**Steerable twin-wheel drive unit for outdoor carts**

**Who needs it, and why**
- A small builder of driverless yard carts, selling through regional dealers, wants one powered, steered support point for its whole range.
- Dealers' fitters exchange it on site with hand tools and a hoist.

**Performance**
- Payload: 1,500 kg on the mounting face.
- Speed: at least 9 km/h. Continuous torque at the wheels: 180 N·m.
- Steering: at least 100° each way, and 90° within 3 s, also at a standstill with full payload. It must carry 1,340 N·m about its axis.
- Fully loaded, the wheels follow the ground by at least 8 mm up and down.
- If power fails, the unit stops its payload from full speed within 2.5 m, holds it on a 5° slope and keeps its steering angle.
- Outdoor use: rain, dust, nails and broken glass.

**Fit**
- Vehicle floor: 12 M8 screws on a 320 mm circle, no more than 820 mm above ground.
- Inside that circle is a 300 mm cable opening. The floor is up to 25 mm thick, with 100 mm free above the mounting face.
- The unit turns within an 840 mm circle and clears the ground by at least 75 mm.
- Mass: no more than 250 kg.
- Supply: 48 V DC, with no more than 4 kW of rated motor power. Amplifiers and fuses stay in the vehicle, and all leads unplug at the floor.

**Making and cost**
- 200 units a year, at a works cost of about €9,500.
- The maker is a machining and welding shop. Its only gear-cutting machine is a hobber.
- Tooling for any one part may cost €5,000 at most.

## Design

## What the ground and the payload do

The payload weighs 1,500 × 9.81 = 14.7 kN. Allowing 225 kg for the unit, the tyres carry 16.9 kN, or 8.5 kN each. Two solid 405 × 110 tyres rated at 1,000 kg take this and cannot puncture.

The hardest load on the drive is a stop without power. A 32 N·m motor brake through 23:1 gives 736 N·m at the wheels, which is 736 / 0.2025 = 3.6 kN at the ground.

## Finding room between the tyres

The tyre centres are 356 mm apart, which leaves 246 mm between the tyres. Most of the layout follows from that gap.

| Question | Chosen | Alternative | Why it loses |
|---|---|---|---|
| Driving two wheels | One 3 kW motor and a differential; 1 kW for steering | Two 2 kW motors that steer by speed difference | Turning at rest needs an estimated 550 N·m: 550 / (2 × 0.178) × 0.2025 = 313 N·m a wheel. Each motor gives 147 N·m at 130 rpm, so every turn at rest would overload it |
| Drive motor | Upright over the axle | Across, or lengthwise | Reducer and motor are 334 mm long. Lengthwise they reach 133 + 334 = 467 mm from the axis; 420 is allowed |
| Spring struts | In front of the axle | Beside the reducer | 123 − 57.5 = 65.5 mm is free up to the tyre; a strut is 108 mm wide |
| Steering motor | Hung from the turning plate | Fixed to the vehicle | It must clear a bracket that sweeps a 268 mm radius, so its 142 mm reducer reaches 410 mm, and the ring grows from 480 to about 598 mm pitch diameter |

The cost aim also favours one drive motor and the smaller ring. The price of a turning steering motor is that its leads must twist.

## Swing arms around an upright motor

Two 20 mm plate arms hold the axle housing. They pivot 165 mm behind the axle, and the struts stand 208 mm in front of it. With 1.2 kN for the frame's own weight, each strut carries 15.9 × 165 / 373 / 2 = 3.5 kN. Its 149 N/mm spring reaches 7.1 kN at the bump stop, where each wheel briefly carries about 16.5 kN and the pivot 14.2 × 208 / 165 = 18 kN.

A swing of ±3.5° moves the wheels 165 × sin 3.5° = 10 mm. At the top of the motor it gives 27 mm of movement forward or back, so the turntable's bore is 166 mm for a 76 mm encoder.

In an emergency stop the struts can unload to (15.9 × 165 − 3.6 × 220) / 373 = 4.9 kN together. The pivot then takes 11 kN vertically and 3.6 kN lengthwise, 11.6 kN in all. Its column is a 140 × 70 × 6 box, narrow enough to stand between arms 172 mm apart. The braking force bends it to 3,600 × 421 / 52,000 = 29 MPa.

At the bump stop an arm sees 7,100 × 208 / 31,500 = 47 MPa through its bore and dowel holes. Six dowels between each arm and the housing take the twist when one wheel carries more.

## Steering against a fixed ring

A 32-tooth pinion walks round a fixed 192-tooth ring of module 2.5. With a 70:1 reducer the ratio is 420:1.

- Torque: 3.18 × 420 × 0.91 = 1,220 N·m continuous, 2,400 peak.
- Speed: 3,000 / 420 = 7.1 rpm, or 43°/s.
- Side load on the reducer's shaft: 2,400 / 0.24 / cos 20° = 10.6 kN at peak, against 14 kN allowed.
- Motor brake: 4 × 420 = 1,680 N·m held without power.

A bought slewing bearing rated at 150 kN axial and 8 kN·m carries the turntable. Emergency braking puts 3.6 × 0.694 = 2.5 kN·m on it.

The controller limits steering to ±120°. Two dogs trip a switch just beyond that, and blocks meet at 125°.

Where pinion and ring meet, the teeth could draw in a hand, so a hood of 2 mm sheet on the turntable plate encloses the pinion. Its walls end 3.5 mm short of the ring and its roof lies 4 mm above it. Only 4 mm is free between the pinion's washer and the vehicle's floor, too little for a roof, so the washer turns in a hole in it.

## Drive train and axle

An 18:1 reducer alone would give 12.7 km/h. An 18/23 bevel pair turns the drive through the corner and brings it to 130 rpm, or 9.96 km/h. Motor torque at the wheels is 9.55 × 23 × 0.91 = 200 N·m, rated at 180.

The brake puts 32 × 18 = 576 N·m on the bevel pinion; the reducer allows 780 in an emergency. The hobber cannot cut bevels, so their teeth are straight and milled gap by gap. Nor can it cut the inner splines of the side gears and hubs; who broaches them, and with what tooling, has to be settled before release.

Each half shaft runs in two taper rollers inside a bolted axle tube. Shims under the tubes set the differential bearings' preload and the bevel backlash. Another on the reducer's shoulder sets the pinion's depth.

## Pieces for 200 units a year

At this volume, dies do not pay. Plate profiles need only a program, and the housing needs only patterns and core boxes.

| Pieces | Material | Process | What it asks of the shape |
|---|---|---|---|
| Ring gear | C45 | Flame cut, milled, hobbed, hardened | Teeth open at both ends |
| Plates, brackets, arms | S355 | Laser cut, machined | Flat outlines, stock on working faces |
| Column, head, sleeve | S355 | Sawn or turned, welded | Sleeve reamed after welding |
| Housing halves | Ductile iron | Sand cast, milled | Split at mid-axle, 1.5° draft |
| Pinion carrier | Aluminium 6061-T6 | Milled | Bearing seat and spigot cut in one set-up |
| Bevel and differential gears | 16MnCr5 | Turned, milled, side gears broached, case hardened | Straight teeth |
| Differential case, axle tubes, hubs | C45 | Turned, hubs broached, seats ground | Round forms |
| Half shafts, suspension pins | 42CrMo4 | Turned; shafts hobbed | Run-out beside each spline |
| Rim halves | S355 | Spun | One shape, four times |
| Pivot bushes; thrust washers | Phosphor bronze | Turned; laser cut | Flanged bushes; flat rings |
| Strut spacers | Aluminium 6061-T6 | Turned | Plain rings |
| Socket bridge | S235 | Laser cut, bent | Two bends |
| Pinion hood | S235 | Laser cut, bent | Walls and feet folded from one sheet |

Struts, motors, reducers, bearings, tyres and seals are bought.

## Leads without a slip ring

Eight leads meet in a gland on the steering axis and end at six sockets above it. Below the gland at least 350 mm hangs free. Torsion cable rated at 360° a metre allows 126° there, just enough for the 125° stop, so no lead may be clipped shorter. Each socket has its own size or key, so plugs cannot be swapped.

## Assembly and service

1. Close the differential and lay it between the housing halves.
2. Lower in the carrier with reducer, pinion and motor.
3. Fit arms, shims, axle tubes and hubs.
4. Build the turntable, bearing and ring, and screw on the pinion's hood. Lift in the steering drive from below.
5. Join axle and frame with the pivot pin, then fit struts and wheels.
6. Tighten the strut pins at ride height, so the rubber bushes rest untwisted.

In service the steering drive comes out downward with its pinion after two plugs and four flange screws. The ring and chassis plate are reamed together, so they are replaced as a pair. Each arm is reamed with its housing half, and the halves' neck is bored with both bolted together, so arms and halves are replaced as a set of four.

## Check against the brief

| Target | Verdict |
|---|---|
| 1,500 kg | Missed off even ground: tyres, bearing, column and arms hold by calculation in steady load and braking on even ground, but steps can overload the slewing bearing and the column's head joint, and uneven ground one tyre. 30 mm steps and side loads to be tested once these are sized for them |
| 9 km/h, 180 N·m | Met: 9.96 km/h, 180 N·m |
| 100° each way | Met: 120° |
| 90° in 3 s, loaded at rest | 2.1 s at full speed; ramps and the 550 N·m estimate to be tested |
| 1,340 N·m about the steering axis | Met: 5.6 kN at the teeth bends their roots to about 5,600 / (36 × 2.5 × 0.36) = 173 MPa, and C45 yields at 305; the reducer sees 223 N·m of its 500. The motor drives against it only for short times, since its continuous torque there is 1,220 N·m |
| 8 mm wheel travel | Met: about 9.5 mm down, the smaller way, at full load |
| Stop in 2.5 m | 1.8 m by calculation, plus brake delay; to be tested |
| Hold on 5°, keep angle | Met: 3.6 kN against 1.5 kN; steering brake 1,680 N·m against 1,340 |
| Floor height, turning circle | Met: 737 of 820 mm, 760 of 840 mm |
| Screws and cable opening | Met: 12 M8 on 320 mm; sockets reach 144 of 150 mm from the axis and the bridge is 85 of 100 mm high |
| Ground clearance | Met: 89 mm before the tyres squash, which leaves 14 mm above the 75 for squash and wear |
| 250 kg | 200 kg was budgeted; the pieces add up to about 225 kg, which leaves 25 kg for a stronger joint and bearing and heavier tyres. To be weighed with them |
| 48 V, 4 kW, unplugging leads | Met: 3 + 1 kW and six sockets. The brakes and the limit switch draw 2 + 0.5 + 0.2 = 2.7 A at 24 V, which a 5 A converter beside the amplifiers makes from the 48 V |
| Exchange with hand tools and a hoist | Missed: 12 floor screws and six plugs free the unit, but its 225 kg can then topple on two tyres. A cradle must hold it before the screws come out; where it grips the frame, how wide it stands and how it gets under the floor have to be worked out |
| Rain, dust, debris | Tyres cannot puncture; sealing to be tested |
| Tooling, €9,500 | Not costed. Laser-cut plates, bought struts and one drive motor serve it; the whole unit, and each part's patterns, core boxes, broaches and spinning tools against €5,000, have to be priced before release |

Weak spots, all of them still open:

- No sum yet shows which steps the column's head joint survives at full speed and load; a 30 mm step is estimated to bring it to the start of yield. In bending that is 355 × 52,000 = 18.5 kN·m, or 18.5 / 0.421 = 44 kN at the pivot. The slewing bearing, 0.49 m above the axle, reaches its 8 kN·m at 8 / 0.49 = 16 kN already, so a stronger joint alone is no cure and lower steps may harm the bearing too. The step's load has to be worked out, and the joint, the head's screws and the bearing sized for it, before release.
- The axle cannot tip sideways, so uneven ground loads one tyre more. One tyre alone cannot carry the full payload. The share one tyre gets has to be worked out and tyres rated for it fitted; wider ones may need a longer axle.
- Outside the pinion's hood the ring's teeth are uncovered and need cleaning and grease. Before release they need a cover, or a service interval worked out for yard dust.
- Only 2.6 mm of steel remains between the bevel pinion's keyway corners and its bearing seat. The stress there at the brake's 576 N·m has to be worked out, and the seat and bearing enlarged if it is too high.
- The bearing abutments still need checking against the supplier's table before release.

The model that follows doesn't yet have the stronger joint and bearing, the heavier tyres or the cradle. The unit is released only with all of them, and after a trial exchange and a drive over 30 mm steps.

design.py (build123d, millimetres) builds the pieces and their assembly, and ends with product, the parts list, where each made piece names the folder of its shop programs. Its other words: bodies: what moves as one, the first standing still; joins: how the copies of a body hold; joints: a tree, each at 0 in the pose drawn; stops: copies that meet at the end of a range; loops: pins that close a linkage; couples: gears, screws, belts and cables; springs: their two ends; cables: drawn only; order: each copy with the way it comes from, and how far; show: about six seconds of the product at work; stands: false if it is held, hung or bolted down; mounted: what a wall, door or bench holds; part_of: the larger machine; carries: the load of its use; yearly: how many are made in a year; spec: the ratings, loads, sizes and flows of such a product; drives: what moves each axis; tools: tool points with their payload; unit: two parts of one bought reducer or screw; tolerances: datums, sizes and fits that matter, by piece. Part 1 of 3:

FILE: design.py
"""Steerable twin-wheel drive module: slewing ring, sprung swing arms, differential axle."""
import math

from build123d import *


# ---- Fits
RUN, SLIP, TIGHT = 0.06, 0.04, 0.02  # off, off and onto the shaft's diameter
LEAD = 0.5  # lead-in chamfer
PITCH = {4: 0.7, 5: 0.8, 6: 1, 8: 1.25, 10: 1.5, 12: 1.75}
CLEAR = {5: 5.5, 6: 6.6, 8: 9, 10: 11, 12: 13.5}
COUNTERBORE = {8: (14, 8.5), 10: (17, 11)}
SINK_D = {10: 22.4, 12: 26.9}  # ISO 10642
FINE, RELIEF = 1.5, 3  # pitch of the fine threads; width of a thread relief
SEAL_GROOVE_W, SEAL_GROOVE_DEPTH = 4, 2.4  # for O-rings of 3 mm cord
FACE_GROOVE_W, FACE_GROOVE_DEPTH = 3.3, 2  # for O-rings of 2.5 mm cord
RACE_TAP, EDGE_TAP, BRACKET_TAP, COVER_TAP, CROWN_TAP, TUBE_TAP, PIN_TAP, SHAFT_TAP = 17, 18, 21, 11, 12, 11, 24, 28  # depths of blind threads

# ---- Wheels
TYRE_D, TYRE_W, TRACK = 405, 110, 356
AXLE_Z = TYRE_D / 2
TREAD_PITCHES, TREAD_DEPTH, TREAD_GROOVE, RIB_W = 36, 5.5, 7.5, 17
ZIGZAG = [(13, 3.5), (21, -3.5), (36, 3), (58, -8)]  # a cross groove: out from the middle, along the tread
RIM_D, RIM_FLANGE_D, RIM_HALF, RIM_T, RIM_BEND = 254, 296, 49, 4, 8  # 10 inch split rim
TYRE_GRIP = 2  # the tyre's bore is this much under the rim
WHEEL_PILOT, WHEEL_PCD, WHEEL_BOLTS = 70, 112, 5
HAND_HOLE_D, HAND_HOLE_R, RIM_BOLT_R = 36, 92, 102

# ---- Turntable
PLATE_Z, PLATE_T, PLATE_D = 666, 12, 476
PLATE_TOP = PLATE_Z + PLATE_T
PLATE_BORE, PLATE_BORE_EDGE, TONGUE_R, TONGUE_ROOT = 166, 2, 100, 120
SWITCH_R, SWITCH_HOLES, SWITCH_L, SWITCH_GAP = 210, (150, 270, 30), 48, 2
STEER_RANGE = 120
DOG_AF, DOG_H, DOG_THREAD, DOG_NECK = 19, 23, 12, 6
STOP_R, STOP_W, STOP_HALF, STOP_SCREW, OVERRUN = 182, 26, 9, 14, 5  # STOP_HALF and OVERRUN in degrees
DOG_ANGLES = [SWITCH_HOLES[0] + s * (STEER_RANGE + OVERRUN) for s in (-1, 1)]  # a dog's edge trips the switch 1.5 degrees beyond the range
STOP_ANGLES = [90 + s * (STEER_RANGE + OVERRUN + 2 * STOP_HALF) for s in (-1, 1)]

# ---- Slewing ring
GEAR_M, GEAR_TEETH, PINION_TEETH, GEAR_BACKLASH = 2.5, 192, 32, 0.18
GEAR_Z, GEAR_H = 686, 36
GEAR_TOP = GEAR_Z + GEAR_H
GEAR_BORE, GEAR_RIM_ID, GEAR_WEB = 248, 452, 13
STEER_Y = GEAR_M * (GEAR_TEETH + PINION_TEETH) / 2
PINION_H, PINION_HUB_D, PINION_SHRINK = 38, 56, 0.04
HOOD_T, HOOD_H, HOOD_HALF, HOOD_BEND, HOOD_HOLE, HOOD_SCREW_X = 2, 50, 68, 2, 50, 83
HOOD_FRONT, HOOD_LIP = -43, -54  # from the pinion's axis: the walls end short of the ring's teeth, the roof reaches over them
BALL_D, BALL_PCD, RACE_GAP, RACE_H, RACE_STEP, RACE_SEAT = 16, 240, 4, 30, 6, 2  # the bought bearing, and the depth of its seat in the plate
INNER_BORE, INNER_D, INNER_PCD, OUTER_D, OUTER_PCD, RACE_PLAY, RACE_SCREWS = 170, BALL_PCD - RACE_GAP, 196, 294, 274, 0.1, 12
GREASE_ANGLES, GREASE_D = (210, 330), 3
INNER_Z = PLATE_TOP - RACE_SEAT
OUTER_Z = INNER_Z + RACE_STEP
BALL_Z = INNER_Z + (RACE_H + RACE_STEP) / 2
CHASSIS_D, CHASSIS_T, CHASSIS_BORE = 350, 15, 160
CHASSIS_PCD, CHASSIS_BOLTS = 320, 12  # the vehicle's face: 12 x M8 on 320
CHASSIS_Z = GEAR_TOP + CHASSIS_T
DOWEL_D, DOWEL_L, CHASSIS_DOWELS = 8, 24, (15, 195)
BRIDGE_T, BRIDGE_H, BRIDGE_W, BRIDGE_LEG, BRIDGE_BEND, BRIDGE_CORNER, BRIDGE_HOLE = 4, 85, 116, 118, 5, 26, 44
BRIDGE_SCREWS = [(x, y) for x in (-84, 84) for y in (-42, 42)]
GLAND_L, GLAND_W, GLAND_H, GLAND_SCREWS = 84, 54, 20, [(0, -32), (0, 32)]
SOCKET_Z, SOCKET_BACK, SOCKET_FLAT, SOCKET_PLAY = 60, 18, 1, 0.3
# Each socket has a size or a key of its own: side, y, thread, the key's angle
SOCKETS = {"phase": (-1, 0, 40, 0), "steering": (1, 0, 25, 0), "switch": (-1, 42, 12, 0), "brake": (-1, -42, 12, 60), "drive encoder": (1, -42, 12, 180), "steering encoder": (1, 42, 12, 270)}
SOCKET_NUTS = {40: (46, 6, FINE), 25: (30, 5, FINE), 12: (17, 4, 1)}  # across, high, pitch
# The leads in the gland, round the steering axis: diameter, radius, angle
LEADS = {"steering": (12, 0, 0), "steering encoder": (7, 11.5, 45), "switch": (4, 13, 86), "U": (8, 11.5, 132), "V": (8, 11.5, 180), "W": (8, 11.5, 228), "brake": (5, 13.5, 274),
         "drive encoder": (7, 12.5, 316)}

# ---- Frame and suspension
SIDE_T, ARM_X, BRACKET_X = 20, 86, 106
PIN_Y, LOW_PIN_Z, TOP_PIN_Z, PIN_D = -208, 220, 634, 25
PIN_HEAD_D, PIN_HEAD_H, PIN_WASHER = 32, 5, (13, 35, 5)  # DIN 6340 washer
PIN_DRAW, PIVOT_PLAY = 2, 0.5  # a damper pin is short, so that its screw clamps the eyes' sleeves; the pivot pin is long
PIVOT_Y, PIVOT_Z = 165, LOW_PIN_Z
SWING = 3.5  # degrees each way: 10 mm at the wheel
NOSE_R, BRACKET_FRONT, BRACKET_LOW, BRACKET_BACK = 28, -158, 560, 200
BRACKET_SCREWS, LEAD_HOLE = (-160, -60, 60, 110, 190), (88, 645)
CROSS_Y, CROSS_SCREWS = -125, (575, 645)
PORT_Z, PORT_HOLE, PORT_BEAD_D, PORT_BEAD_H, PORT_THREAD, PLUG_D = 623, 72, 84, 5, 64, 68
SPANNER_HOLES = [(-20, 14), (20, 14)]
COLUMN_W, COLUMN_D, COLUMN_T, COLUMN_CORNER, COLUMN_FOOT = 140, 70, 6, 12, 180
HEAD_D, HEAD_T, HEAD_BACK, HEAD_SIDE_SCREWS = 100, 25, 42, (150, 170)  # the head ends HEAD_BACK behind the pivot, short of the steering reducer
HEAD_SCREWS = [(s * x, PIVOT_Y + y) for s in (-1, 1) for x, y in ((64, -48), (88, -48), (88, 32))]  # in the head's corners, next to the brackets, which take the column's moment
SLEEVE_D, BUSH_D, BUSH_L, BUSH_FLANGE_D, BUSH_FLANGE = 48, 32, 30, 44, 2.75
BUSH_TIGHT, BUSH_BORE = 0.08, 25.1  # pressing closes the bore by 0.07
SLEEVE_HALF = ARM_X - 3
CLIP_Z, CLIP_D, CLIP_TAB = (490, 535), 20, 20
ARM_HUB_R, ARM_NOSE_R, ARM_TAIL_R = 70, 26, 32
TIE_Y, TIE_Z, TIE_H, TIE_PITCH = -125, 234, 45, 22
SPACER_D, MID_SPACER = 56, 60
STACK_PLAY = 0.2  # off the centre spacer, so that struts and spacers slip in between their cheeks; the pin's screw then draws the cheeks onto them

# ---- Bought spring struts; heights are above the floor
DAMPER_X = 58
EYE_D, EYE_W, EYE_BORE, NECK_D, WELD_D, WELD_SPAN = 52, 38, 38, 24, 32, (17, 30)
RUBBER_FLANGE_D, RUBBER_FLANGE, EYE_SLEEVE_D, EYE_SLEEVE_L = 48, 4.5, 32, ARM_X - MID_SPACER / 2
TUBE_D, TUBE_TOP, CAP_H, CAP_SHOULDER = 56, 592, 11, 9
TUBE_BORE = 46
COLLAR_D, COLLAR_T, COLLAR_Z = 93, 6, 536
SEAT_D, SEAT_SKIRT_D, SEAT_SKIRT, SEAT_BAND, SEAT_H, SEAT_NOTCHES = 106, 95, 22, 17, 44, 6
CAM_D, CAM_LUG, CAM_STEPS, CAM_RISE, CAM_ANGLE = 76, 15, 5, 3, 22  # the seat's preload cam
SPRING_D, SPRING_WIRE, SPRING_COILS, SPRING_Z = 94, 15, 7, 272
SPRING_L = COLLAR_Z - SEAT_H - SPRING_Z
SPRING_FREE, SPRING_SPIGOT_D = 245, 62
SHIELD_D, SHIELD_T, SHIELD_H, PAN_Z, PAN_LIP = 108, 2, 120, 262, 3
DIMPLE_D, DIMPLE_ANGLE = 10, 290
PAN_H, DRAIN_PCD = 15, 97
BOSS_AF, BOSS_TURN = 24, 15
ROD_D, BUFFER_D, BUFFER_H, GUIDE_H, PISTON_H = 20, 32, 30, 40, 20
STROKE = (PIVOT_Y - PIN_Y) * math.sin(math.radians(SWING))
GUIDE_Z = PAN_Z + PAN_H + BUFFER_H + round(STROKE, 1)
PISTON_Z = GUIDE_Z + GUIDE_H + BUFFER_H + round(STROKE, 1)

# ---- Axle; round pieces lie along z, measured from the middle of the axle
BAND_R, BAND_W, DOME_END, BEAD_W, BEAD_H = 96, 13, 75, 1, 0.5
LUG_R, LUG_D, LUG_L, LUG_SEAT, LUG_SPOT_D, LUG_ANGLES = 103, 21, 22, 20, 18, (70, 120, 180, 240, 290)
NECK_LUGS = [(78, s * 79) for s in (-1, 1)]  # close under the neck's flange
LUG_BOLT_L, LUG_WASHER = 40, (16, 1.6)
ROOM_R, ROOM_END, SPLIT_DOWEL_R, SPLIT_DOWEL_D, SPLIT_DOWEL_L = 85, 67, 90.5, 6, 16
SPLIT_DOWEL_SLIP, SPLIT_DOWEL_ZONE = 0.02, 0.03  # the right half's holes take the oversize reamer; the holes' position tolerance
SPLIT_DOWEL_OVER = 0.01  # ISO 8734 pins are ground to m6
NECK_R, NECK_ROOM_R, NECK_TOP, NECK_FLANGE = 71, 62, 106, 17
CARRIER_W, CARRIER_D, CARRIER_T, CARRIER_CORNER = 146, 176, 27, 20
CARRIER_PILOT, CARRIER_SPIGOT, CARRIER_RING, CARRIER_BORE = 128, 10, 133, 60
RECESS_RING, RECESS_GROOVE, BEARING_FLOAT, SEAL_WASHER_T = 70, 1.5, 1, 1
CARRIER_SCREWS = [(x, y) for x in (-36, 36) for y in (-76, 76)]
PLUG_Z, PLUG_PAD_R, PLUG_ANGLES, BREATHER = 32, 96, (270, 150), (78, 35)  # level and drain plugs
PLUG_SEAT_R, PLUG_SEAT_D, PLUG_RING = 94, 21, (12.2, 16, 1.5)  # spot face to DIN 3852, ring to DIN 7603
TUBE_PILOT, TUBE_PCD, TUBE_SCREWS, TUBE_FLANGE_D, TUBE_FLANGE = 90, 120, 6, 146, 10
ARM_DOWELS, ARM_DOWEL_DEPTH, ARM_DOWEL_HOLE = TUBE_SCREWS, 10, 11  # one between each two tube screws
SHIM_T = 1  # picked from 0.5 to 1.5 in steps of 0.05: sets the case bearings' preload and the bevel pair's backlash
FLANGE_X = ARM_X + SIDE_T + SHIM_T
TUBE_START, TUBE_END, TUBE_OD, TUBE_SEAL_X, END_RING = 82, 160, 88, 94, 96
CASE_BEARING, WHEEL_BEARING, PINION_BEARING = (55, 80, 17), (40, 68, 19), (45, 75, 23)  # 32911, 32008 X, 3009
INNER_BEARING_X, OUTER_BEARING_X, PINION_BEARING_Z = 88, 131, 98
CUP_SHOULDER_D, CAGE_ROOM, CONE_SHOULDER_D = 73, 3, 46  # abutments that clear the cages: at the 32911's cup, and at the small end of the 32008 X's cone
BEARING_SHIM = (40.1, CONE_SHOULDER_D, 0.5)  # stacked 0.3 to 1.3 in steps of 0.05 for each wheel bearing pair's measured gap less 0.03
PINION_SHIM = (32.1, 45, 0.5)  # DIN 988, stacked 0.1 to 1 for the bevel pair's contact pattern
HUB_X = OUTER_BEARING_X + WHEEL_BEARING[2]
HUB_NECK_D, HUB_FLANGE_D, HUB_FLANGE, HUB_END, HUB_SEAL_X, HUB_SEAT_END = 55, 140, 12, 202, 153, 168
HUB_M, HUB_TEETH, HUB_SPLINE_X, HUB_WAIST_END = 1, 37, 174, 180
HUB_THREAD, HUB_WASHER, HUB_NUT, SHAFT_END = 24, (25, 60, 8), (36, 9, 15), 230  # DIN 6340 washer, DIN 937 nut: across, to its slots, high
SPLIT_PIN_D, SPLIT_PIN_X = 5, 222
BEVEL_M, BEVEL_TEETH, CROWN_TEETH, BEVEL_FACE, BEVEL_ANGLE, BEVEL_BACKLASH = 6, 18, 23, 18, 22.5, 0.12
BEVEL_FRONT, BEVEL_BACK, BEVEL_RECESS, BEVEL_HUB_D, CROWN_FRONT, CROWN_BACK = 60, 77, 72, 54, 49, 64
CROWN_BORE, CROWN_PCD, CROWN_SCREWS = 60, 81, 12
DIFF_M, SIDE_TEETH, PLANET_TEETH, DIFF_FACE, DIFF_ANGLE, DIFF_BACKLASH = 4, 14, 10, 11, 25, 0.2
SIDE_FRONT, SIDE_BACK, SIDE_HUB_D, SIDE_END, PLANET_FRONT, PLANET_BACK = 17, 26, 36, 46, 21.5, 32
THRUST_T, THRUST_PLAY, CROSS_PIN_D, LOCK_PIN_R = 1, 0.1, 14, 43
LOCK_PIN_D, LOCK_PIN_L, OIL_WINDOW_D = 5, 40, 24
POCKET_END, POCKET_FLAT = SIDE_BACK + THRUST_T + THRUST_PLAY, PLANET_BACK + THRUST_T + THRUST_PLAY
CASE_D, POCKET_D, CASE_MOUTH, COVER_PILOT, COVER_T, COVER_PCD, COVER_SCREWS = 100, 73, 31, 74, 12, 87, 6
SPLINE_M, SPLINE_TEETH, SPLINE_ANGLE, SPLINE_PLAY, SPLINE_START, SPLINE_END = 1.5, 16, 25, 0.06, 18, 50

# ---- Bought drives; z = 0 is the mounting face, the shaft points to -z
DRIVE_BOX = dict(d=115, length=72, pilot=80, pcd=100, shaft=32, key=(10, 8, 45))  # 115 frame, tapped face
STEER_BOX = dict(d=140, length=105, pilot=130, pcd=165, shaft=40, key=(12, 8, 45))  # 142 frame, square flange
STEER_FLANGE, STEER_FLANGE_T, PILOT_PLAY, ADAPTER_W = 142, 14, 0.1, 115
REDUCER_RECESS = 4.5  # takes the 4 mm pilot
REDUCER_SHOULDER, REDUCER_SHAFT_L, KEY_DEPTH = 5, 55, 5
DRIVE_RATIO, STEER_RATIO = 18, 70
DRIVE = dict(box=DRIVE_BOX, frame=130, adapter=60, pilot=110, pcd=145, screw=8, shaft=22, reach=50, flange=17, body=135, brake_d=126, brake=43)  # 130 frame servo
STEER = dict(box=STEER_BOX, frame=80, adapter=45, pilot=70, pcd=90, screw=5, shaft=19, reach=35, flange=10, body=125, brake_d=78, brake=35)  # 80 frame servo
ENCODER_D, ENCODER_L, ENCODER_SHAFT, PLUG_L = 76, 24, 16, 18
PHASE_PLUGS, BRAKE_PLUG, ENCODER_PLUG = [(-78, y, 95) for y in (-20, 0, 20)], (48, -34, 150), (34, -14, 188)  # on the drive motor
STEER_OUTLET, STEER_LEADS = (60, 12), (105, 172)
REDUCER_Z = AXLE_Z + NECK_TOP + CARRIER_T
MOTOR_Z = REDUCER_Z + DRIVE_BOX["length"] + DRIVE["adapter"]
STEER_MOTOR_Z = PLATE_Z - STEER_BOX["length"] - STEER["adapter"]
WASHER_D, WASHER_T = 46, 10
CLAMP_R, CLAMP_SCREW_X, CLAMP_SCREW_DOWN, CLAMP_SEAT, CLAMP_SLIT = 24, 17, 17, 7, 1.5  # the reducers' input hubs

UP = (Align.CENTER, Align.CENTER, Align.MIN)
DOWN = (Align.CENTER, Align.CENTER, Align.MAX)
VIA = "via"


def polar(r, angle):
    return r * math.cos(math.radians(angle)), r * math.sin(math.radians(angle))


def circle_of(pcd, count, start=0):
    return [polar(pcd / 2, start + k * 360 / count) for k in range(count)]


def turned(point, angle):
    return polar(math.hypot(*point), math.degrees(math.atan2(point[1], point[0])) + angle)


# ---- Hole patterns
OUTER_HOLES = circle_of(OUTER_PCD, RACE_SCREWS, 15)
INNER_HOLES = circle_of(INNER_PCD, RACE_SCREWS, 15)
GEAR_DOWEL_HOLES = [polar(CHASSIS_PCD / 2, a) for a in CHASSIS_DOWELS]
GREASE_HOLES = [polar(INNER_PCD / 2, a) for a in GREASE_ANGLES]
CHASSIS_HOLES = circle_of(CHASSIS_PCD, CHASSIS_BOLTS)
TUBE_HOLES = circle_of(TUBE_PCD, TUBE_SCREWS, 30)
HOUSING_DOWEL_HOLES = circle_of(TUBE_PCD, ARM_DOWELS)
ARM_DOWEL_HOLES = [turned(hole, 90) for hole in HOUSING_DOWEL_HOLES]
CROWN_HOLES = circle_of(CROWN_PCD, CROWN_SCREWS, 30)
COVER_HOLES = circle_of(COVER_PCD, COVER_SCREWS, 30)
REDUCER_HOLES = circle_of(DRIVE_BOX["pcd"], 4, 45)
FLANGE_HOLES = circle_of(STEER_BOX["pcd"], 4, 45)
WHEEL_HOLES = circle_of(WHEEL_PCD, WHEEL_BOLTS)
RIM_HOLES = circle_of(2 * RIM_BOLT_R, WHEEL_BOLTS)
HAND_HOLES = circle_of(2 * HAND_HOLE_R, WHEEL_BOLTS, 180 / WHEEL_BOLTS)
LUG_HOLES = [polar(LUG_R, a) for a in LUG_ANGLES] + NECK_LUGS
DRAIN_HOLES = circle_of(DRAIN_PCD, 2, 90)
DOG_HOLES = [polar(SWITCH_R, a) for a in DOG_ANGLES]
STOP_HOLES = [(STOP_R, s * STOP_SCREW) for s in (-1, 1)]
PLATE_STOP_HOLES = [turned(hole, 90) for hole in STOP_HOLES]
HOOD_SCREWS = [(s * HOOD_SCREW_X, STEER_Y) for s in (-1, 1)]
GEAR_STOP_HOLES = [turned(hole, a) for a in STOP_ANGLES for hole in STOP_HOLES]


def outline(corners, plane=Plane.XY):
    """A face through corners (u, v). A third number chamfers the corner, or rounds it if negative; (VIA, u, v) bends a side into an arc."""
    spots = [Vector(*c[1:3]) if c[0] == VIA else Vector(*c[:2]) for c in corners]
    path = []
    for k, corner in enumerate(corners):
        here = spots[k]
        if corner[0] == VIA or len(corner) == 2:
            path.append((here, corner[0] == VIA))
            continue
        back, on = (spots[k - 1] - here).normalized(), (spots[(k + 1) % len(spots)] - here).normalized()
        half, size = math.acos(back.dot(on)) / 2, abs(corner[2])
        leg = size if corner[2] > 0 else size / math.tan(half)
        crest = [] if corner[2] > 0 else [(here + (back + on).normalized() * (size / math.sin(half) - size), True)]
        path += [(here + back * leg, False), *crest, (here + on * leg, False)]
    edges = []
    for k, (start, bent) in enumerate(path):
        (second, arc), (third, _) = path[(k + 1) % len(path)], path[(k + 2) % len(path)]
        if not bent and (second - start).length > 1e-6:
            edges.append(Edge.make_three_point_arc(start, second, third) if arc else Edge.make_line(start, second))
    return plane * Face(Wire(edges))


def hull(*discs):
    """The face that a belt round discs (u, v, radius) encloses; they are given counter-clockwise."""
    ways = []
    for (x0, y0, r0), (x1, y1, r1) in zip(discs, discs[1:] + discs[:1]):
        ways.append(math.degrees(math.atan2(y1 - y0, x1 - x0) - math.acos((r0 - r1) / math.hypot(x1 - x0, y1 - y0))))
    corners = []
    for (x, y, r), start, end in zip(discs, ways[-1:] + ways, ways):
        a, b, c = (polar(r, start + f * ((end - start) % 360)) for f in (0, 0.5, 1))
        corners += [(x + a[0], y + a[1]), (VIA, x + b[0], y + b[1]), (x + c[0], y + c[1])]
    return outline(corners)


def profile(*corners):
    """The half section of a round piece: corners (radius, z)."""
    return outline(corners, Plane.XZ)


def ring_profile(bore, outside, z0, z1, edge=LEAD):
    more = (edge,) if edge else ()
    return profile((bore / 2, z0, *more), (outside / 2, z0, *more), (outside / 2, z1, *more), (bore / 2, z1, *more))


def tapped(d, depth):
    """A blind tapped hole from z = 0 down, with its tap drill two pitches deeper."""
    core, end = round(d - PITCH[d] + 0.01, 1) / 2, -depth - 2 * PITCH[d]
    return Solid.revolve(profile((0, 0), (d / 2, 0), (d / 2, -depth), (core, -depth), (core, end), (0, end - 0.36 * core)), 360, Axis.Z)


def reamed(d, depth):
    """A blind dowel hole from z = 0 down."""
    return Solid.revolve(profile((0, 0), (d / 2, 0), (d / 2, -depth), (d / 2 - 0.1, -depth), (d / 2 - 0.1, -depth - 1), (0, -depth - 1 - 0.18 * d)), 360, Axis.Z)


def plain_hole(d, depth):
    """A blind hole of one size from z = 0 down, with the drill's point."""
    return Solid.revolve(profile((0, 0), (d / 2, 0), (d / 2, -depth), (0, -depth - 0.18 * d)), 360, Axis.Z)


def bore(d, z0, z1, lead0=LEAD, lead1=LEAD):
    """A round opening from z0 up to z1, with a lead-in at either end."""
    low = [(d / 2 + lead0, z0), (d / 2, z0 + lead0)] if lead0 else [(d / 2, z0)]
    high = [(d / 2, z1 - lead1), (d / 2 + lead1, z1)] if lead1 else [(d / 2, z1)]
    return Solid.revolve(profile((0, z0), *low, *high, (0, z1)), 360, Axis.Z)


def facing(point, way):
    """A place at point whose z runs along way."""
    return Plane(origin=point, z_dir=way).location


def involute(module, teeth, angle, backlash, radius):
    """Half the angle, in radians, that a tooth takes up at a radius."""
    pitch_r, pressure = module * teeth / 2, math.radians(angle)
    roll = math.acos(min(1, pitch_r * math.cos(pressure) / radius))
    return (math.pi * module / 2 - backlash) / (2 * pitch_r) + math.tan(pressure) - pressure - math.tan(roll) + roll


def toothed(module, teeth, angle=20, backlash=0.0, addendum=1.0, dedendum=1.25):
    """The outline of a spur gear or spline with a tooth on +x."""
    pitch_r = module * teeth / 2
    root, tip = pitch_r - dedendum * module, pitch_r + addendum * module
    flank = [(r, math.degrees(involute(module, teeth, angle, backlash, r))) for r in (root, (root + tip) / 2, tip)]
    corners = []
    for k in range(teeth):
        at = k * 360 / teeth
        for side, way in ((-1, flank), (1, flank[::-1])):
            a, b, c = (polar(r, at + side * half) for r, half in way)
            corners += [a, (VIA, *b), c]
    return outline(corners)


class Bevel:
    """A straight bevel gear with its apex at the origin, its axis on +z and a tooth gap on +x."""

    def __init__(self, module, teeth, mate, face, angle, backlash):
        self.module, self.teeth, self.angle, self.backlash = module, teeth, angle, backlash
        self.cone = math.atan2(teeth, mate)
        self.distance = module * math.hypot(teeth, mate) / 2
        self.toe = 1 - face / self.distance
        self.addendum = 0.9 * module

    def heel(self, height):
        """Radius and z on the back cone, at a height above the pitch circle."""
        return (self.distance * math.sin(self.cone) + height * math.cos(self.cone), self.distance * math.cos(self.cone) - height * math.sin(self.cone))

    def rim(self, front, back):
        """The blank's corners from the front face over toe and heel to the back face."""
        tip_r, tip_z = self.heel(self.addendum)
        slope = 1 / math.tan(self.cone)
        toe_r, toe_z = tip_r * self.toe, tip_z * self.toe
        return [(toe_r - (front - toe_z) * slope, front), (toe_r, toe_z), (tip_r, tip_z), (tip_r - (back - tip_z) * slope, back)]

    def plane(self):
        """Square to the pitch line at the heel: x across the gap, y from root to tip."""
        r, z = self.heel(0)
        return Plane(origin=(r, 0, z), x_dir=(0, 1, 0), z_dir=(-r, 0, -z))

    def gap(self):
        """The section of a tooth gap in that plane: two involute flanks and a full round root."""
        virtual = self.teeth / math.cos(self.cone)
        pitch_r = self.module * virtual / 2
        lowest = max(-self.addendum, pitch_r * (math.cos(math.radians(self.angle)) - 1))
        flank = []
        for height in (lowest, 0, 1.15 * self.addendum):
            turn = (math.pi / virtual - involute(self.module, virtual, self.angle, self.backlash, pitch_r + height)) / math.cos(self.cone)
            r, z = self.heel(height)
            spot = Vector(r * math.cos(turn), r * math.sin(turn), z)
            seen = self.plane().to_local_coords(spot * (self.distance / spot.dot(self.plane().origin.normalized())))
            flank.append((seen.X, seen.Y))
        lean = Edge.make_three_point_arc(*flank).tangent_at(0)
        root = flank[0][1] - flank[0][0] * (1 - lean.X) / lean.Y
        (x0, y0), (x1, y1), (x2, y2) = flank
        return outline([(x0, y0), (VIA, x1, y1), (x2, y2), (0, y2 + self.module), (-x2, y2), (VIA, -x1, y1), (-x0, y0), (VIA, 0, root)])

    def cutter(self):
        wire = (self.plane() * self.gap()).outer_wire()
        return Solid.make_loft([wire.transform_geometry(Matrix([[f, 0, 0, 0], [0, f, 0, 0], [0, 0, f, 0]])) for f in (self.toe - 0.06, 1.1)], ruled=True)


BEVEL = Bevel(BEVEL_M, BEVEL_TEETH, CROWN_TEETH, BEVEL_FACE, BEVEL_ANGLE, BEVEL_BACKLASH)
CROWN = Bevel(BEVEL_M, CROWN_TEETH, BEVEL_TEETH, BEVEL_FACE, BEVEL_ANGLE, BEVEL_BACKLASH)
SIDE = Bevel(DIFF_M, SIDE_TEETH, PLANET_TEETH, DIFF_FACE, DIFF_ANGLE, DIFF_BACKLASH)
PLANET = Bevel(DIFF_M, PLANET_TEETH, SIDE_TEETH, DIFF_FACE, DIFF_ANGLE, DIFF_BACKLASH)


def keyway_depth(shaft):
    """From the axis to the floor of a hub's keyway, DIN 6885."""
    return shaft / 2 + 3.3


# ================================================================ Slewing ring

def make_ring_gear():
    recess = OUTER_Z + RACE_H - GEAR_Z
    with BuildPart() as gear:
        extrude(toothed(GEAR_M, GEAR_TEETH, backlash=GEAR_BACKLASH), GEAR_H, dir=(0, 0, 1))
        add(bore(GEAR_RIM_ID, 0, GEAR_H - GEAR_WEB, 1, 0), mode=Mode.SUBTRACT)
        add(bore(OUTER_D, GEAR_H - GEAR_WEB, recess, LEAD, 0), mode=Mode.SUBTRACT)
        Hole(GEAR_BORE / 2, GEAR_H)
        with Locations(*OUTER_HOLES):
            Hole(CLEAR[8] / 2, GEAR_H)
        with Locations(*GEAR_DOWEL_HOLES):
            Hole(DOWEL_D / 2, GEAR_H)
        with Locations(*DOG_HOLES):
            Hole(8 / 2, GEAR_H)
        with Locations(*GEAR_STOP_HOLES):
            Hole(10 / 2, GEAR_H)
    return gear.part


def make_chassis_plate():
    with BuildPart() as plate:
        revolve(profile((CHASSIS_BORE / 2, 0, 1), (CHASSIS_D / 2, 0), (CHASSIS_D / 2, CHASSIS_T, 1), (CHASSIS_BORE / 2, CHASSIS_T, 1)), Axis.Z)
        with Locations((0, 0, CHASSIS_T)):
            with Locations(*OUTER_HOLES):
                CounterBoreHole(CLEAR[8] / 2, COUNTERBORE[8][0] / 2, COUNTERBORE[8][1])
            with Locations(*CHASSIS_HOLES):
                Hole(8 / 2)
            with Locations(*GEAR_DOWEL_HOLES):
                Hole(DOWEL_D / 2)
            with Locations(*BRIDGE_SCREWS):
                Hole(6 / 2)
    return plate.part


def make_switch_dog():  # covers the limit switch from the end of the range to the hard stop
    with BuildPart() as dog:
        with BuildSketch():
            RegularPolygon(DOG_AF / 2, 6, major_radius=False)
        extrude(amount=DOG_H)
        revolve(profile((0, 0), (DOG_NECK / 2, 0), (DOG_NECK / 2, -RELIEF), (4, -RELIEF), (4, -DOG_THREAD, 1), (0, -DOG_THREAD)), Axis.Z)
    return dog.part


def make_stop_block():  # the origin is on the steering axis; its ends are radial, so two blocks meet face to face
    near, far, slope = STOP_R - STOP_W / 2, STOP_R + STOP_W / 2, math.tan(math.radians(STOP_HALF))
    with BuildPart() as block:
        extrude(outline([(near, -near * slope, -2), (far, -far * slope, -2), (far, far * slope, -2), (near, near * slope, -2)]), SIDE_T, dir=(0, 0, 1))
        with Locations(*[(x, y, SIDE_T) for x, y in STOP_HOLES]):
            CounterBoreHole(CLEAR[10] / 2, COUNTERBORE[10][0] / 2, COUNTERBORE[10][1])
    return block.part


def socket_hole(d):
    """Its flat, on +x, keeps the socket from turning."""
    r = (d + SOCKET_PLAY) / 2
    half = math.sqrt(r * r - (r - SOCKET_FLAT) ** 2)
    return outline([(r - SOCKET_FLAT, half), (VIA, -r, 0), (r - SOCKET_FLAT, -half)])


def make_socket_bridge():  # spans the ring's bore in the cable opening of the vehicle's floor
    t, r, leg, half = BRIDGE_T, BRIDGE_BEND, BRIDGE_LEG, BRIDGE_W / 2
    right = [(leg + t, 0, -r - t), (leg + t, BRIDGE_H), (leg, BRIDGE_H), (leg, t, -r)]
    with BuildPart() as bridge:
        extrude(outline(right + [(-c[0], *c[1:]) for c in right[::-1]], Plane.XZ), half, both=True)
        extrude(outline([(-half, 0), (half, 0), (half, BRIDGE_H, BRIDGE_CORNER), (-half, BRIDGE_H, BRIDGE_CORNER)], Plane.YZ), leg + t, both=True, mode=Mode.INTERSECT)
        Hole(BRIDGE_HOLE / 2, t)
        with Locations(*BRIDGE_SCREWS):
            Hole(CLEAR[6] / 2, t)
        with Locations(*GLAND_SCREWS):
            Hole(6 / 2, t)
        for s, y, d, key in SOCKETS.values():
            extrude(Plane(origin=(s * leg, y, SOCKET_Z), x_dir=(0, 0, 1), z_dir=(s, 0, 0)) * socket_hole(d), t, dir=(s, 0, 0), mode=Mode.SUBTRACT)
    return bridge.part


def make_steering_pinion():  # z = 0 on the reducer's shoulder; shrunk on, so that the key sees no reversals
    hub = GEAR_Z - (PINION_H - GEAR_H) / 2 - PLATE_Z - REDUCER_SHOULDER
    with BuildPart() as pinion:
        extrude(toothed(GEAR_M, PINION_TEETH, backlash=GEAR_BACKLASH).moved(Pos(0, 0, hub)), PINION_H, dir=(0, 0, 1))
        revolve(profile((0, 0), (PINION_HUB_D / 2, 0, LEAD), (PINION_HUB_D / 2, hub), (0, hub)), Axis.Z)
        add(bore(STEER_BOX["shaft"] - PINION_SHRINK, 0, hub + PINION_H), mode=Mode.SUBTRACT)
        Box(keyway_depth(STEER_BOX["shaft"]), STEER_BOX["key"][0], hub + PINION_H, align=(Align.MIN, Align.CENTER, Align.MIN), mode=Mode.SUBTRACT)
    return pinion.part


def make_shaft_washer():
    with BuildPart() as washer:
        revolve(ring_profile(CLEAR[12], WASHER_D, 0, WASHER_T), Axis.Z)
        with Locations((0, 0, WASHER_T)):
            CounterSinkHole(CLEAR[12] / 2, SINK_D[12] / 2, counter_sink_angle=90)
    return washer.part


def make_pinion_hood():  # z = 0 on the turntable plate, on the pinion's axis; the shaft washer turns in the roof's hole
    t, r, w, h = HOOD_T, HOOD_BEND, HOOD_HALF, HOOD_H
    flat = w - r - t
    right = [(w, h, -r - t), (w, t, -r), (TONGUE_R, t), (TONGUE_R, 0), (w - t, 0, -r - t), (w - t, h - t, -r)]
    with BuildPart() as hood:
        extrude(outline(right + [(-c[0], *c[1:]) for c in right[::-1]], Plane.XZ.offset(-HOOD_FRONT)), flat - HOOD_FRONT, dir=(0, 1, 0))
        extrude(outline([(HOOD_LIP, h - t), (HOOD_LIP, h), (w, h, -r - t), (w, 1), (w - t, 1), (w - t, h - t, -r)], Plane.YZ), flat, both=True)  # the roof's lip and the back wall
        Cylinder(TONGUE_R - 2, 3 * h, mode=Mode.INTERSECT)  # the feet follow the tongue's edge
        Hole(HOOD_HOLE / 2)
        with Locations(*[(x, 0) for x, y in HOOD_SCREWS]):
            Hole(CLEAR[6] / 2)
    return hood.part


# ================================================================ Turntable and frame

def make_turntable_plate():
    with BuildPart() as plate:
        with BuildSketch() as shape:
            Circle(PLATE_D / 2)
            add(hull((0, STEER_Y, TONGUE_R), (0, STEER_Y - 140, TONGUE_ROOT)))
            fillet(shape.vertices().filter_by(lambda v: abs(math.hypot(v.X, v.Y) - PLATE_D / 2) < 0.01 and v.Y > 1), 30)
        extrude(amount=PLATE_T)
        add(bore(PLATE_BORE, 0, PLATE_T, PLATE_BORE_EDGE, 0), mode=Mode.SUBTRACT)
        add(bore(INNER_D, PLATE_T - RACE_SEAT, PLATE_T, 0, LEAD), mode=Mode.SUBTRACT)  # seats and centres the slewing bearing
        with Locations((0, STEER_Y)):
            add(bore(STEER_BOX["pilot"] + PILOT_PLAY, 0, PLATE_T, LEAD, 0), mode=Mode.SUBTRACT)  # the reducer comes out downward with its pinion
        with Locations((0, 0, PLATE_T)):
            with Locations(*FRAME_SCREWS):
                CounterSinkHole(CLEAR[10] / 2, SINK_D[10] / 2, counter_sink_angle=90)
            with Locations(*INNER_HOLES):
                Hole(8 / 2)
            with Locations(*GREASE_HOLES):
                Hole(6 / 2)
            with Locations(*HOOD_SCREWS):
                Hole(6 / 2)
            with Locations(*[polar(SWITCH_R, a) for a in SWITCH_HOLES]):
                Hole(12 / 2)
            with Locations(*PLATE_STOP_HOLES, *STEER_SCREWS):
                Hole(10 / 2)
    return plate.part


FRAME_SCREWS = [(s * (BRACKET_X + SIDE_T / 2), y) for s in (-1, 1) for y in BRACKET_SCREWS] + HEAD_SCREWS
STEER_SCREWS = [(x, STEER_Y + y) for x, y in FLANGE_HOLES]
BRACKET_HOLES = [(CROSS_Y, z - PLATE_Z) for z in CROSS_SCREWS] + [(y, -HEAD_T / 2) for y in HEAD_SIDE_SCREWS]


def make_bracket():  # x runs backward, y = 0 is the underside of the turntable plate
    pin, low = TOP_PIN_Z - PLATE_Z, BRACKET_LOW - PLATE_Z
    with BuildPart() as bracket:
        extrude(outline([(PIN_Y, pin + NOSE_R), (VIA, PIN_Y - NOSE_R, pin), (PIN_Y, pin - NOSE_R), (BRACKET_FRONT, pin - NOSE_R + 6, -14), (BRACKET_FRONT, low, -32),
                         (-60, low, -100), (BRACKET_BACK, -36, -12), (BRACKET_BACK, 0), (PIN_Y + NOSE_R, 0), (PIN_Y + NOSE_R - 12, pin + NOSE_R)]), SIDE_T, dir=(0, 0, 1))
        with Locations((PIN_Y, pin)):
            add(bore(PIN_D, 0, SIDE_T), mode=Mode.SUBTRACT)
        with Locations(*BRACKET_HOLES, (LEAD_HOLE[0], LEAD_HOLE[1] - PLATE_Z)):
            Hole(CLEAR[10] / 2, SIDE_T)
        with Locations(*[facing((y, 0, SIDE_T / 2), (0, 1, 0)) for y in BRACKET_SCREWS]):
            add(tapped(10, BRACKET_TAP), mode=Mode.SUBTRACT)
    return bracket.part


def make_cross_plate():  # y = 0 is its top edge, z points to the dampers
    with BuildPart() as plate:
        Box(2 * BRACKET_X, PLATE_Z - BRACKET_LOW, SIDE_T, align=(Align.CENTER, Align.MAX, Align.CENTER))
        with Locations((0, PORT_Z - PLATE_Z)):
            add(bore(PORT_HOLE, -SIDE_T / 2, SIDE_T / 2, 0, LEAD), mode=Mode.SUBTRACT)
        with Locations(*[facing((s * BRACKET_X, z - PLATE_Z, 0), (s, 0, 0)) for s in (-1, 1) for z in CROSS_SCREWS]):
            add(tapped(10, EDGE_TAP), mode=Mode.SUBTRACT)
    return plate.part


def make_port_collar():
    with BuildPart() as collar:
        revolve(profile((PORT_THREAD / 2, -12, 1), (PORT_HOLE / 2 - 0.1, -12, LEAD), (PORT_HOLE / 2 - 0.1, 0), (PORT_BEAD_D / 2, 0), (PORT_BEAD_D / 2, PORT_BEAD_H, -4),
                        (PLUG_D / 2 + 0.25, PORT_BEAD_H), (PLUG_D / 2 + 0.25, 2), (PORT_THREAD / 2, 2)), Axis.Z)
    return collar.part


def make_port_plug():  # shuts the inspection port to the brake and the leads
    with BuildPart() as plug:
        revolve(profile((0, -14), (PORT_THREAD / 2, -14, 1), (PORT_THREAD / 2, -RELIEF), (PORT_THREAD / 2 - 1.2, -RELIEF), (PORT_THREAD / 2 - 1.2, 0), (PLUG_D / 2, 0), (PLUG_D / 2, 3, LEAD), (0, 3)), Axis.Z)
        with Locations(*[(x, y, 3) for x, y in SPANNER_HOLES]):
            Hole(5 / 2, 5)  # for a pin spanner
    return plug.part


def make_column():  # z = 0 at the pivot
    with BuildPart() as column:
        with BuildSketch(Plane.XY.offset(COLUMN_FOOT - PIVOT_Z)):
            RectangleRounded(COLUMN_W, COLUMN_D, COLUMN_CORNER)
            RectangleRounded(COLUMN_W - 2 * COLUMN_T, COLUMN_D - 2 * COLUMN_T, COLUMN_CORNER - COLUMN_T, mode=Mode.SUBTRACT)
        extrude(amount=PLATE_Z - HEAD_T - COLUMN_FOOT)
        Cylinder(SLEEVE_D / 2 + 0.1, COLUMN_W, rotation=(0, 90, 0), mode=Mode.SUBTRACT)
        with Locations(*[facing((COLUMN_W / 2, CLIP_TAB / 2, z - PIVOT_Z), (1, 0, 0)) for z in CLIP_Z]):
            Hole(5 / 2, COLUMN_T + 1)
    return column.part


def make_column_head():  # z = 0 is its top
    with BuildPart() as head:
        with Locations((0, HEAD_BACK - HEAD_D / 2)):
            Box(2 * BRACKET_X, HEAD_D, HEAD_T, align=DOWN)
        with Locations(*[(x, y - PIVOT_Y) for x, y in HEAD_SCREWS]):
            Hole(10 / 2)
        with Locations(*[facing((s * BRACKET_X, y - PIVOT_Y, -HEAD_T / 2), (s, 0, 0)) for s in (-1, 1) for y in HEAD_SIDE_SCREWS]):
            add(tapped(10, EDGE_TAP), mode=Mode.SUBTRACT)
    return head.part


def make_pivot_sleeve():
    with BuildPart() as sleeve:
        revolve(ring_profile(BUSH_D, SLEEVE_D, -SLEEVE_HALF, SLEEVE_HALF, 1), Axis.Z)
        with Locations(facing((-SLEEVE_D / 2, 0, 0), (-1, 0, 0))):
            Hole(6 / 2, (SLEEVE_D - BUSH_D) / 2 + 1)  # grease nipple, reached through the column's open foot
    return sleeve.part


def make_pivot_bush():
    seat = (BUSH_D + BUSH_TIGHT) / 2
    with BuildPart() as bush:
        revolve(profile((BUSH_BORE / 2, -BUSH_L, LEAD), (seat, -BUSH_L, LEAD), (seat, 0), (BUSH_FLANGE_D / 2, 0), (BUSH_FLANGE_D / 2, BUSH_FLANGE, LEAD), (BUSH_BORE / 2, BUSH_FLANGE, LEAD)), Axis.Z)
    return bush.part


ARM_PINS = [(PIN_Y, LOW_PIN_Z - AXLE_Z), (PIVOT_Y, PIVOT_Z - AXLE_Z)]
TIE_HOLES = [(TIE_Y, TIE_Z - AXLE_Z + s * TIE_PITCH / 2) for s in (-1, 1)]


def make_swing_arm():  # x runs backward, the origin is on the axle; both faces are machined, since they lie in the case bearings' setting
    with BuildPart() as arm:
        extrude(hull((*ARM_PINS[0], ARM_NOSE_R), (0, 0, ARM_HUB_R), (*ARM_PINS[1], ARM_TAIL_R), (0, 0, ARM_HUB_R)), SIDE_T, dir=(0, 0, 1))
        add(bore(TUBE_PILOT, 0, SIDE_T, 1, 1), mode=Mode.SUBTRACT)
        with Locations(*ARM_PINS):
            add(bore(PIN_D, 0, SIDE_T), mode=Mode.SUBTRACT)
        with Locations(*circle_of(TUBE_PCD, TUBE_SCREWS)):
            Hole(CLEAR[8] / 2, SIDE_T)
        with Locations(*ARM_DOWEL_HOLES):
            add(bore(DOWEL_D, 0, SIDE_T), mode=Mode.SUBTRACT)  # the dowels take the axle's twist when one wheel carries more than the other
        with Locations(*TIE_HOLES):
            Hole(CLEAR[10] / 2, SIDE_T)
        with Locations(facing((PIVOT_Y + ARM_TAIL_R, ARM_PINS[1][1], SIDE_T / 2), (1, 0, 0))):
            Hole(8 / 2, ARM_TAIL_R)  # locks the pivot pin
    return arm.part


def make_tie_bar():
    with BuildPart() as bar:
        Box(2 * ARM_X, TIE_H, SIDE_T)
        with Locations(*[facing((s * ARM_X, k * TIE_PITCH / 2, 0), (s, 0, 0)) for s in (-1, 1) for k in (-1, 1)]):
            add(tapped(10, EDGE_TAP), mode=Mode.SUBTRACT)
    return bar.part


def clevis_pin(length):
    """The head bears on z = 0; a screw in the other end holds the washer."""
    r = (PIN_D - RUN) / 2
    with BuildPart() as pin:
        revolve(profile((0, PIN_HEAD_H), (PIN_HEAD_D / 2, PIN_HEAD_H, 1), (PIN_HEAD_D / 2, 0), (r, 0), (r, -length, 1), (0, -length)), Axis.Z)
        with Locations(facing((0, 0, -length), (0, 0, -1))):
            add(tapped(12, PIN_TAP), mode=Mode.SUBTRACT)
    return pin.part


def make_arm_pin():
    return clevis_pin(2 * (ARM_X + SIDE_T) - PIN_DRAW)


def make_pivot_pin():
    return clevis_pin(2 * (ARM_X + SIDE_T) + PIVOT_PLAY)


def make_top_pin():
    return clevis_pin(2 * (BRACKET_X + SIDE_T) - PIN_DRAW)


def plain_ring(bore_d, outside, length, edge=LEAD):
    with BuildPart() as ring:
        revolve(ring_profile(bore_d, outside, 0, length, edge), Axis.Z)
    return ring.part


def make_centre_spacer():
    return plain_ring(PIN_D + 0.2, SPACER_D, MID_SPACER - STACK_PLAY)


def make_outer_spacer():
    return plain_ring(PIN_D + 0.2, SPACER_D, BRACKET_X - ARM_X)


# ================================================================ Spring struts
# Bought whole, filled and with their springs on, as for a truck's cab. Their valves, seals, wiper and reserve tube are left undrawn.

def welded_eye(z, way):
    """An eye along x at the height z, with the neck and weld on its upper (way = 1) or lower side."""
    near, far = (z + way * v for v in WELD_SPAN)
    with BuildPart() as eye:
        revolve(profile((0, near), (WELD_D / 2, near), (WELD_D / 2, far, -3.5), (NECK_D / 2 - 1, far), (NECK_D / 2 - 1, far + way * 3), (0, far + way * 3)), Axis.Z)
        along = Plane(origin=(0, 0, z), x_dir=(0, 1, 0), z_dir=(1, 0, 0))
        revolve(along * ring_profile(EYE_BORE, EYE_D, -EYE_W / 2, EYE_W / 2, 1), Axis((0, 0, z), (1, 0, 0)))
        with Locations(along):
            Cylinder(EYE_BORE / 2, EYE_W, mode=Mode.SUBTRACT)
    return eye.part


def sector(inner, outer, z0, z1, start, angle):
    return Solid.revolve(ring_profile(inner, outer, z0, z1, 0), angle, Axis.Z).rotate(Axis.Z, start)


def make_damper_tube():  # with its cap, eye, rod guide, and the collar whose three lugs bear on the seat's cam
    r, guide, collar = TUBE_D / 2, GUIDE_Z + GUIDE_H, COLLAR_Z + COLLAR_T
    with BuildPart() as tube:
        revolve(profile((ROD_D / 2, GUIDE_Z), (r, GUIDE_Z, -2), (r, COLLAR_Z), (COLLAR_D / 2, COLLAR_Z, -1), (COLLAR_D / 2, collar, -1), (r + 4, collar), (VIA, r + 2.6, collar + 2.6), (r, collar + 4),
                        (r, TUBE_TOP + CAP_H - 1, -CAP_SHOULDER), (WELD_D / 2, TUBE_TOP + CAP_H), (0, TUBE_TOP + CAP_H), (0, TUBE_TOP), (TUBE_BORE / 2, TUBE_TOP), (TUBE_BORE / 2, guide), (ROD_D / 2, guide)), Axis.Z)
        add(welded_eye(TOP_PIN_Z, -1))
        with PolarLocations(0, 3):
            add(sector(TUBE_D - 2, CAM_D - 1, COLLAR_Z - CAM_LUG, COLLAR_Z + 1, 0, CAM_ANGLE))
    return tube.part


def make_spring_seat():  # a C-spanner turns it from notch to notch of its cam, whose ramps are left undrawn; it stands in the lowest
    band, hole, top = SEAT_SKIRT + SEAT_BAND, TUBE_D / 2 + 0.15, SEAT_H - 1
    with BuildPart() as seat:
        revolve(profile((hole, -6), (SPRING_SPIGOT_D / 2, -6, 1), (SPRING_SPIGOT_D / 2, 0), (SEAT_SKIRT_D / 2 - 0.5, 0, -2), (SEAT_SKIRT_D / 2, SEAT_SKIRT, -3), (SEAT_D / 2, SEAT_SKIRT),
                        (SEAT_D / 2 - 0.5, band, -1), (COLLAR_D / 2 - 6, band, -2), (COLLAR_D / 2 - 6.2, top, -1), (hole, top)), Axis.Z)
        with BuildSketch(Plane.XY.offset(band - 10)):
            with PolarLocations(SEAT_D / 2 + 1, SEAT_NOTCHES, 180 / SEAT_NOTCHES):
                RectangleRounded(10, 11, 2)
        extrude(amount=11, taper=-2, mode=Mode.SUBTRACT)
        with PolarLocations(0, 3):
            for k in range(CAM_STEPS):
                add(sector(TUBE_D - 2, CAM_D, SEAT_H - CAM_LUG + k * CAM_RISE, SEAT_H, 0, (k + 1) * CAM_ANGLE), mode=Mode.SUBTRACT)
    return seat.part

def make_coil_spring():  # closed, ground ends; 149 N/mm: 0.3 kN on the rebound stop, 3.7 kN as drawn, 7.1 kN on the bump stop
    start, closed, steps = SPRING_WIRE / 6, SPRING_WIRE + 0.5, 16
    pitch = (SPRING_L - 2 * (start + closed)) / SPRING_COILS
    turns = [k / steps for k in range(steps * (SPRING_COILS + 2) + 1)]
    path = Edge.make_spline([Vector(*polar((SPRING_D - SPRING_WIRE) / 2, 360 * n), start + closed * n + (pitch - closed) * min(max(n - 1, 0), SPRING_COILS)) for n in turns])
    with BuildPart() as spring:
        with BuildSketch(Plane(origin=path @ 0, z_dir=path % 0)):
            Circle(SPRING_WIRE / 2)
        sweep(path=path, is_frenet=True)
        Box(2 * SPRING_D, 2 * SPRING_D, SPRING_L, align=UP, mode=Mode.INTERSECT)
    return spring.part


def make_damper_rod():  # with its piston, spring pan, shield and eye
    r, shield, pan = (ROD_D - RUN) / 2, SHIELD_D / 2, PAN_Z + PAN_H
    piston, rim = TUBE_BORE / 2 - 0.1, PAN_Z + PAN_LIP + SHIELD_H
    with BuildPart() as rod:
        revolve(profile((0, PAN_Z), (shield - 1, PAN_Z, -1.5), (shield - 1, PAN_Z + PAN_LIP), (shield, PAN_Z + PAN_LIP), (shield, rim), (shield - SHIELD_T, rim), (shield - SHIELD_T, SPRING_Z),
                        (SPRING_SPIGOT_D / 2, SPRING_Z), (SPRING_SPIGOT_D / 2, pan, 1), (r, pan), (r, PISTON_Z), (piston, PISTON_Z), (piston, PISTON_Z + PISTON_H), (0, PISTON_Z + PISTON_H)), Axis.Z)
        with BuildSketch(Plane.XY.offset(PAN_Z)):
            RegularPolygon(BOSS_AF / 2, 6, major_radius=False, rotation=BOSS_TURN)
        extrude(amount=LOW_PIN_Z + EYE_D / 2 - PAN_Z)
        add(welded_eye(LOW_PIN_Z, 1))
        with Locations(facing((*polar(shield - 1.2, DIMPLE_ANGLE), PAN_Z + PAN_LIP + DIMPLE_D / 3), (*polar(1, DIMPLE_ANGLE), 0))):
            Cone(DIMPLE_D / 2 - 1.5, DIMPLE_D / 2 + 0.5, 2, align=UP, mode=Mode.SUBTRACT)  # plug weld
        with Locations(*[(x, y, PAN_Z) for x, y in DRAIN_HOLES]):
            Hole(4 / 2, PAN_H)  # rain drains
    return rod.part


def make_eye_bush():  # bonded to its sleeve and eye
    with BuildPart() as bush:
        half = [(EYE_BORE / 2, EYE_W / 2), (RUBBER_FLANGE_D / 2, EYE_W / 2), (RUBBER_FLANGE_D / 2, EYE_W / 2 + RUBBER_FLANGE, -3.5), (EYE_SLEEVE_D / 2, EYE_W / 2 + RUBBER_FLANGE)]
        revolve(profile(*half, *[(c[0], -c[1], *c[2:]) for c in half[::-1]]), Axis.Z)
    return bush.part


def make_eye_sleeve():
    return plain_ring(PIN_D + 0.1, EYE_SLEEVE_D, EYE_SLEEVE_L)


def make_buffer():  # bump and rebound stop
    r, hole = BUFFER_D / 2, (ROD_D - RUN) / 2
    with BuildPart() as buffer:
        revolve(profile((hole, 0, LEAD), (r, 0), (r - 2, BUFFER_H, -2), (hole, BUFFER_H, LEAD)), Axis.Z)
    return buffer.part


# ================================================================ Axle housing

def housing_room(stock=0.0):
    """What the sand core leaves hollow."""
    split, end = -stock, ARM_X + stock
    with BuildPart() as room:
        with Locations(facing((45, 0, 0), (1, 0, 0))):
            Cylinder(NECK_ROOM_R, NECK_TOP - 45 + 2 * stock, align=UP)
        with Locations((0, 0, split)):
            Box(4 * NECK_TOP, 4 * NECK_TOP, NECK_R, align=DOWN, mode=Mode.SUBTRACT)
        revolve(profile((0, split), (ROOM_R, split), (ROOM_R - 0.3, 12), (VIA, 79, 45), (68, ROOM_END - 3.4), (VIA, 65.4, ROOM_END - 0.9), (62, ROOM_END),
                        (CASE_BEARING[1] / 2 - 2.5, ROOM_END), (CASE_BEARING[1] / 2 - 3.2, end), (0, end)), Axis.Z)
    return room.part


def housing_lug(left, split, place, root):
    """A bolt lug at place, which widens toward root."""
    r = LUG_D / 2 - split * math.tan(math.radians(1.5))
    with BuildPart() as lug:
        extrude(hull((*place, r), (*root, r + 3)).moved(Pos(0, 0, split)), LUG_L - split, dir=(0, 0, 1), taper=1.5)
        fillet(lug.edges().group_by(Axis.Z)[-1], 5.5 if left else 0.8)
    return lug.part


def housing_outside(left, stock=0.0):
    """One half's pattern, drawn along +z from the split; +x is up."""
    split, end, top = -stock, ARM_X + stock, NECK_TOP + stock
    draft = math.tan(math.radians(1.5))
    with BuildPart() as half:
        revolve(profile((0, split), (BAND_R + 0.3, split), (BAND_R - 0.1, BAND_W, -1.5), (BAND_R - 2, BAND_W + 0.5), (VIA, 87, 48), (ARM_HUB_R + 0.5, DOME_END), (ARM_HUB_R + 0.5 - draft * (end - DOME_END), end), (0, end)), Axis.Z)
        with BuildPart(mode=Mode.PRIVATE) as neck:
            with Locations(facing((30, 0, 0), (1, 0, 0))):
                Cylinder(NECK_R, NECK_TOP - 30, align=UP)
            side = CARRIER_D / 2
            extrude(outline([(-side - 1, -10), (side + 1, -10), (side - 1.2, CARRIER_W / 2, -CARRIER_CORNER), (1.2 - side, CARRIER_W / 2, -CARRIER_CORNER)], Plane.YZ.offset(NECK_TOP - NECK_FLANGE - 2)), NECK_FLANGE + 10, dir=(1, 0, 0))
            lean = draft * CARRIER_W / 2
            extrude(outline([(NECK_TOP - NECK_FLANGE, -10), (NECK_TOP - NECK_FLANGE + lean, CARRIER_W / 2), (NECK_TOP - NECK_FLANGE + lean, 90), (0, 90), (0, -10)], Plane.XZ), side + 5, both=True, mode=Mode.SUBTRACT)
            with Locations(facing((30, 0, 0), (1, 0, 0))):
                Cylinder(NECK_R, NECK_TOP - 30, align=UP)
            extrude(outline([(0, split), (top + lean * bool(stock), split), (top, 90), (0, 90)], Plane.XZ), side + 5, both=True, mode=Mode.INTERSECT)
        add(neck.part)
        add([housing_lug(left, split, polar(LUG_R, angle), polar(LUG_R - 20, angle)) for angle in LUG_ANGLES])
        add([housing_lug(left, split, (x, y), (x + 8, y - math.copysign(10, y))) for x, y in NECK_LUGS])
        for angle in PLUG_ANGLES if left else ():
            pad = Plane(origin=(*polar(PLUG_PAD_R, angle), PLUG_Z), x_dir=(*polar(1, angle + 90), 0), z_dir=(*polar(1, angle), 0.026))
            extrude(outline([(-14.2, -PLUG_Z - 5), (14.2, -PLUG_Z - 5), (13, 13, -12), (-13, 13, -12)], pad), 20, dir=-pad.z_dir)
        with Locations((0, 0, split)):
            Box(4 * NECK_TOP, 4 * NECK_TOP, NECK_R, align=DOWN, mode=Mode.SUBTRACT)
    return half.part


def breather_place():
    """On the back of the left half's neck."""
    height, angle = BREATHER
    y, z = polar(NECK_R, angle)
    return facing((height, y, z), (0, y, z))


def plug_places():
    """On the spot faces of the left half's level and drain plugs."""
    return [facing((*polar(PLUG_SEAT_R, a), PLUG_Z), (*polar(1, a), 0)) for a in PLUG_ANGLES]


def split_dowel_hole(left):
    """The dowels are pressed into the left half and slip into the right."""
    return SPLIT_DOWEL_D if left else SPLIT_DOWEL_D + SPLIT_DOWEL_SLIP
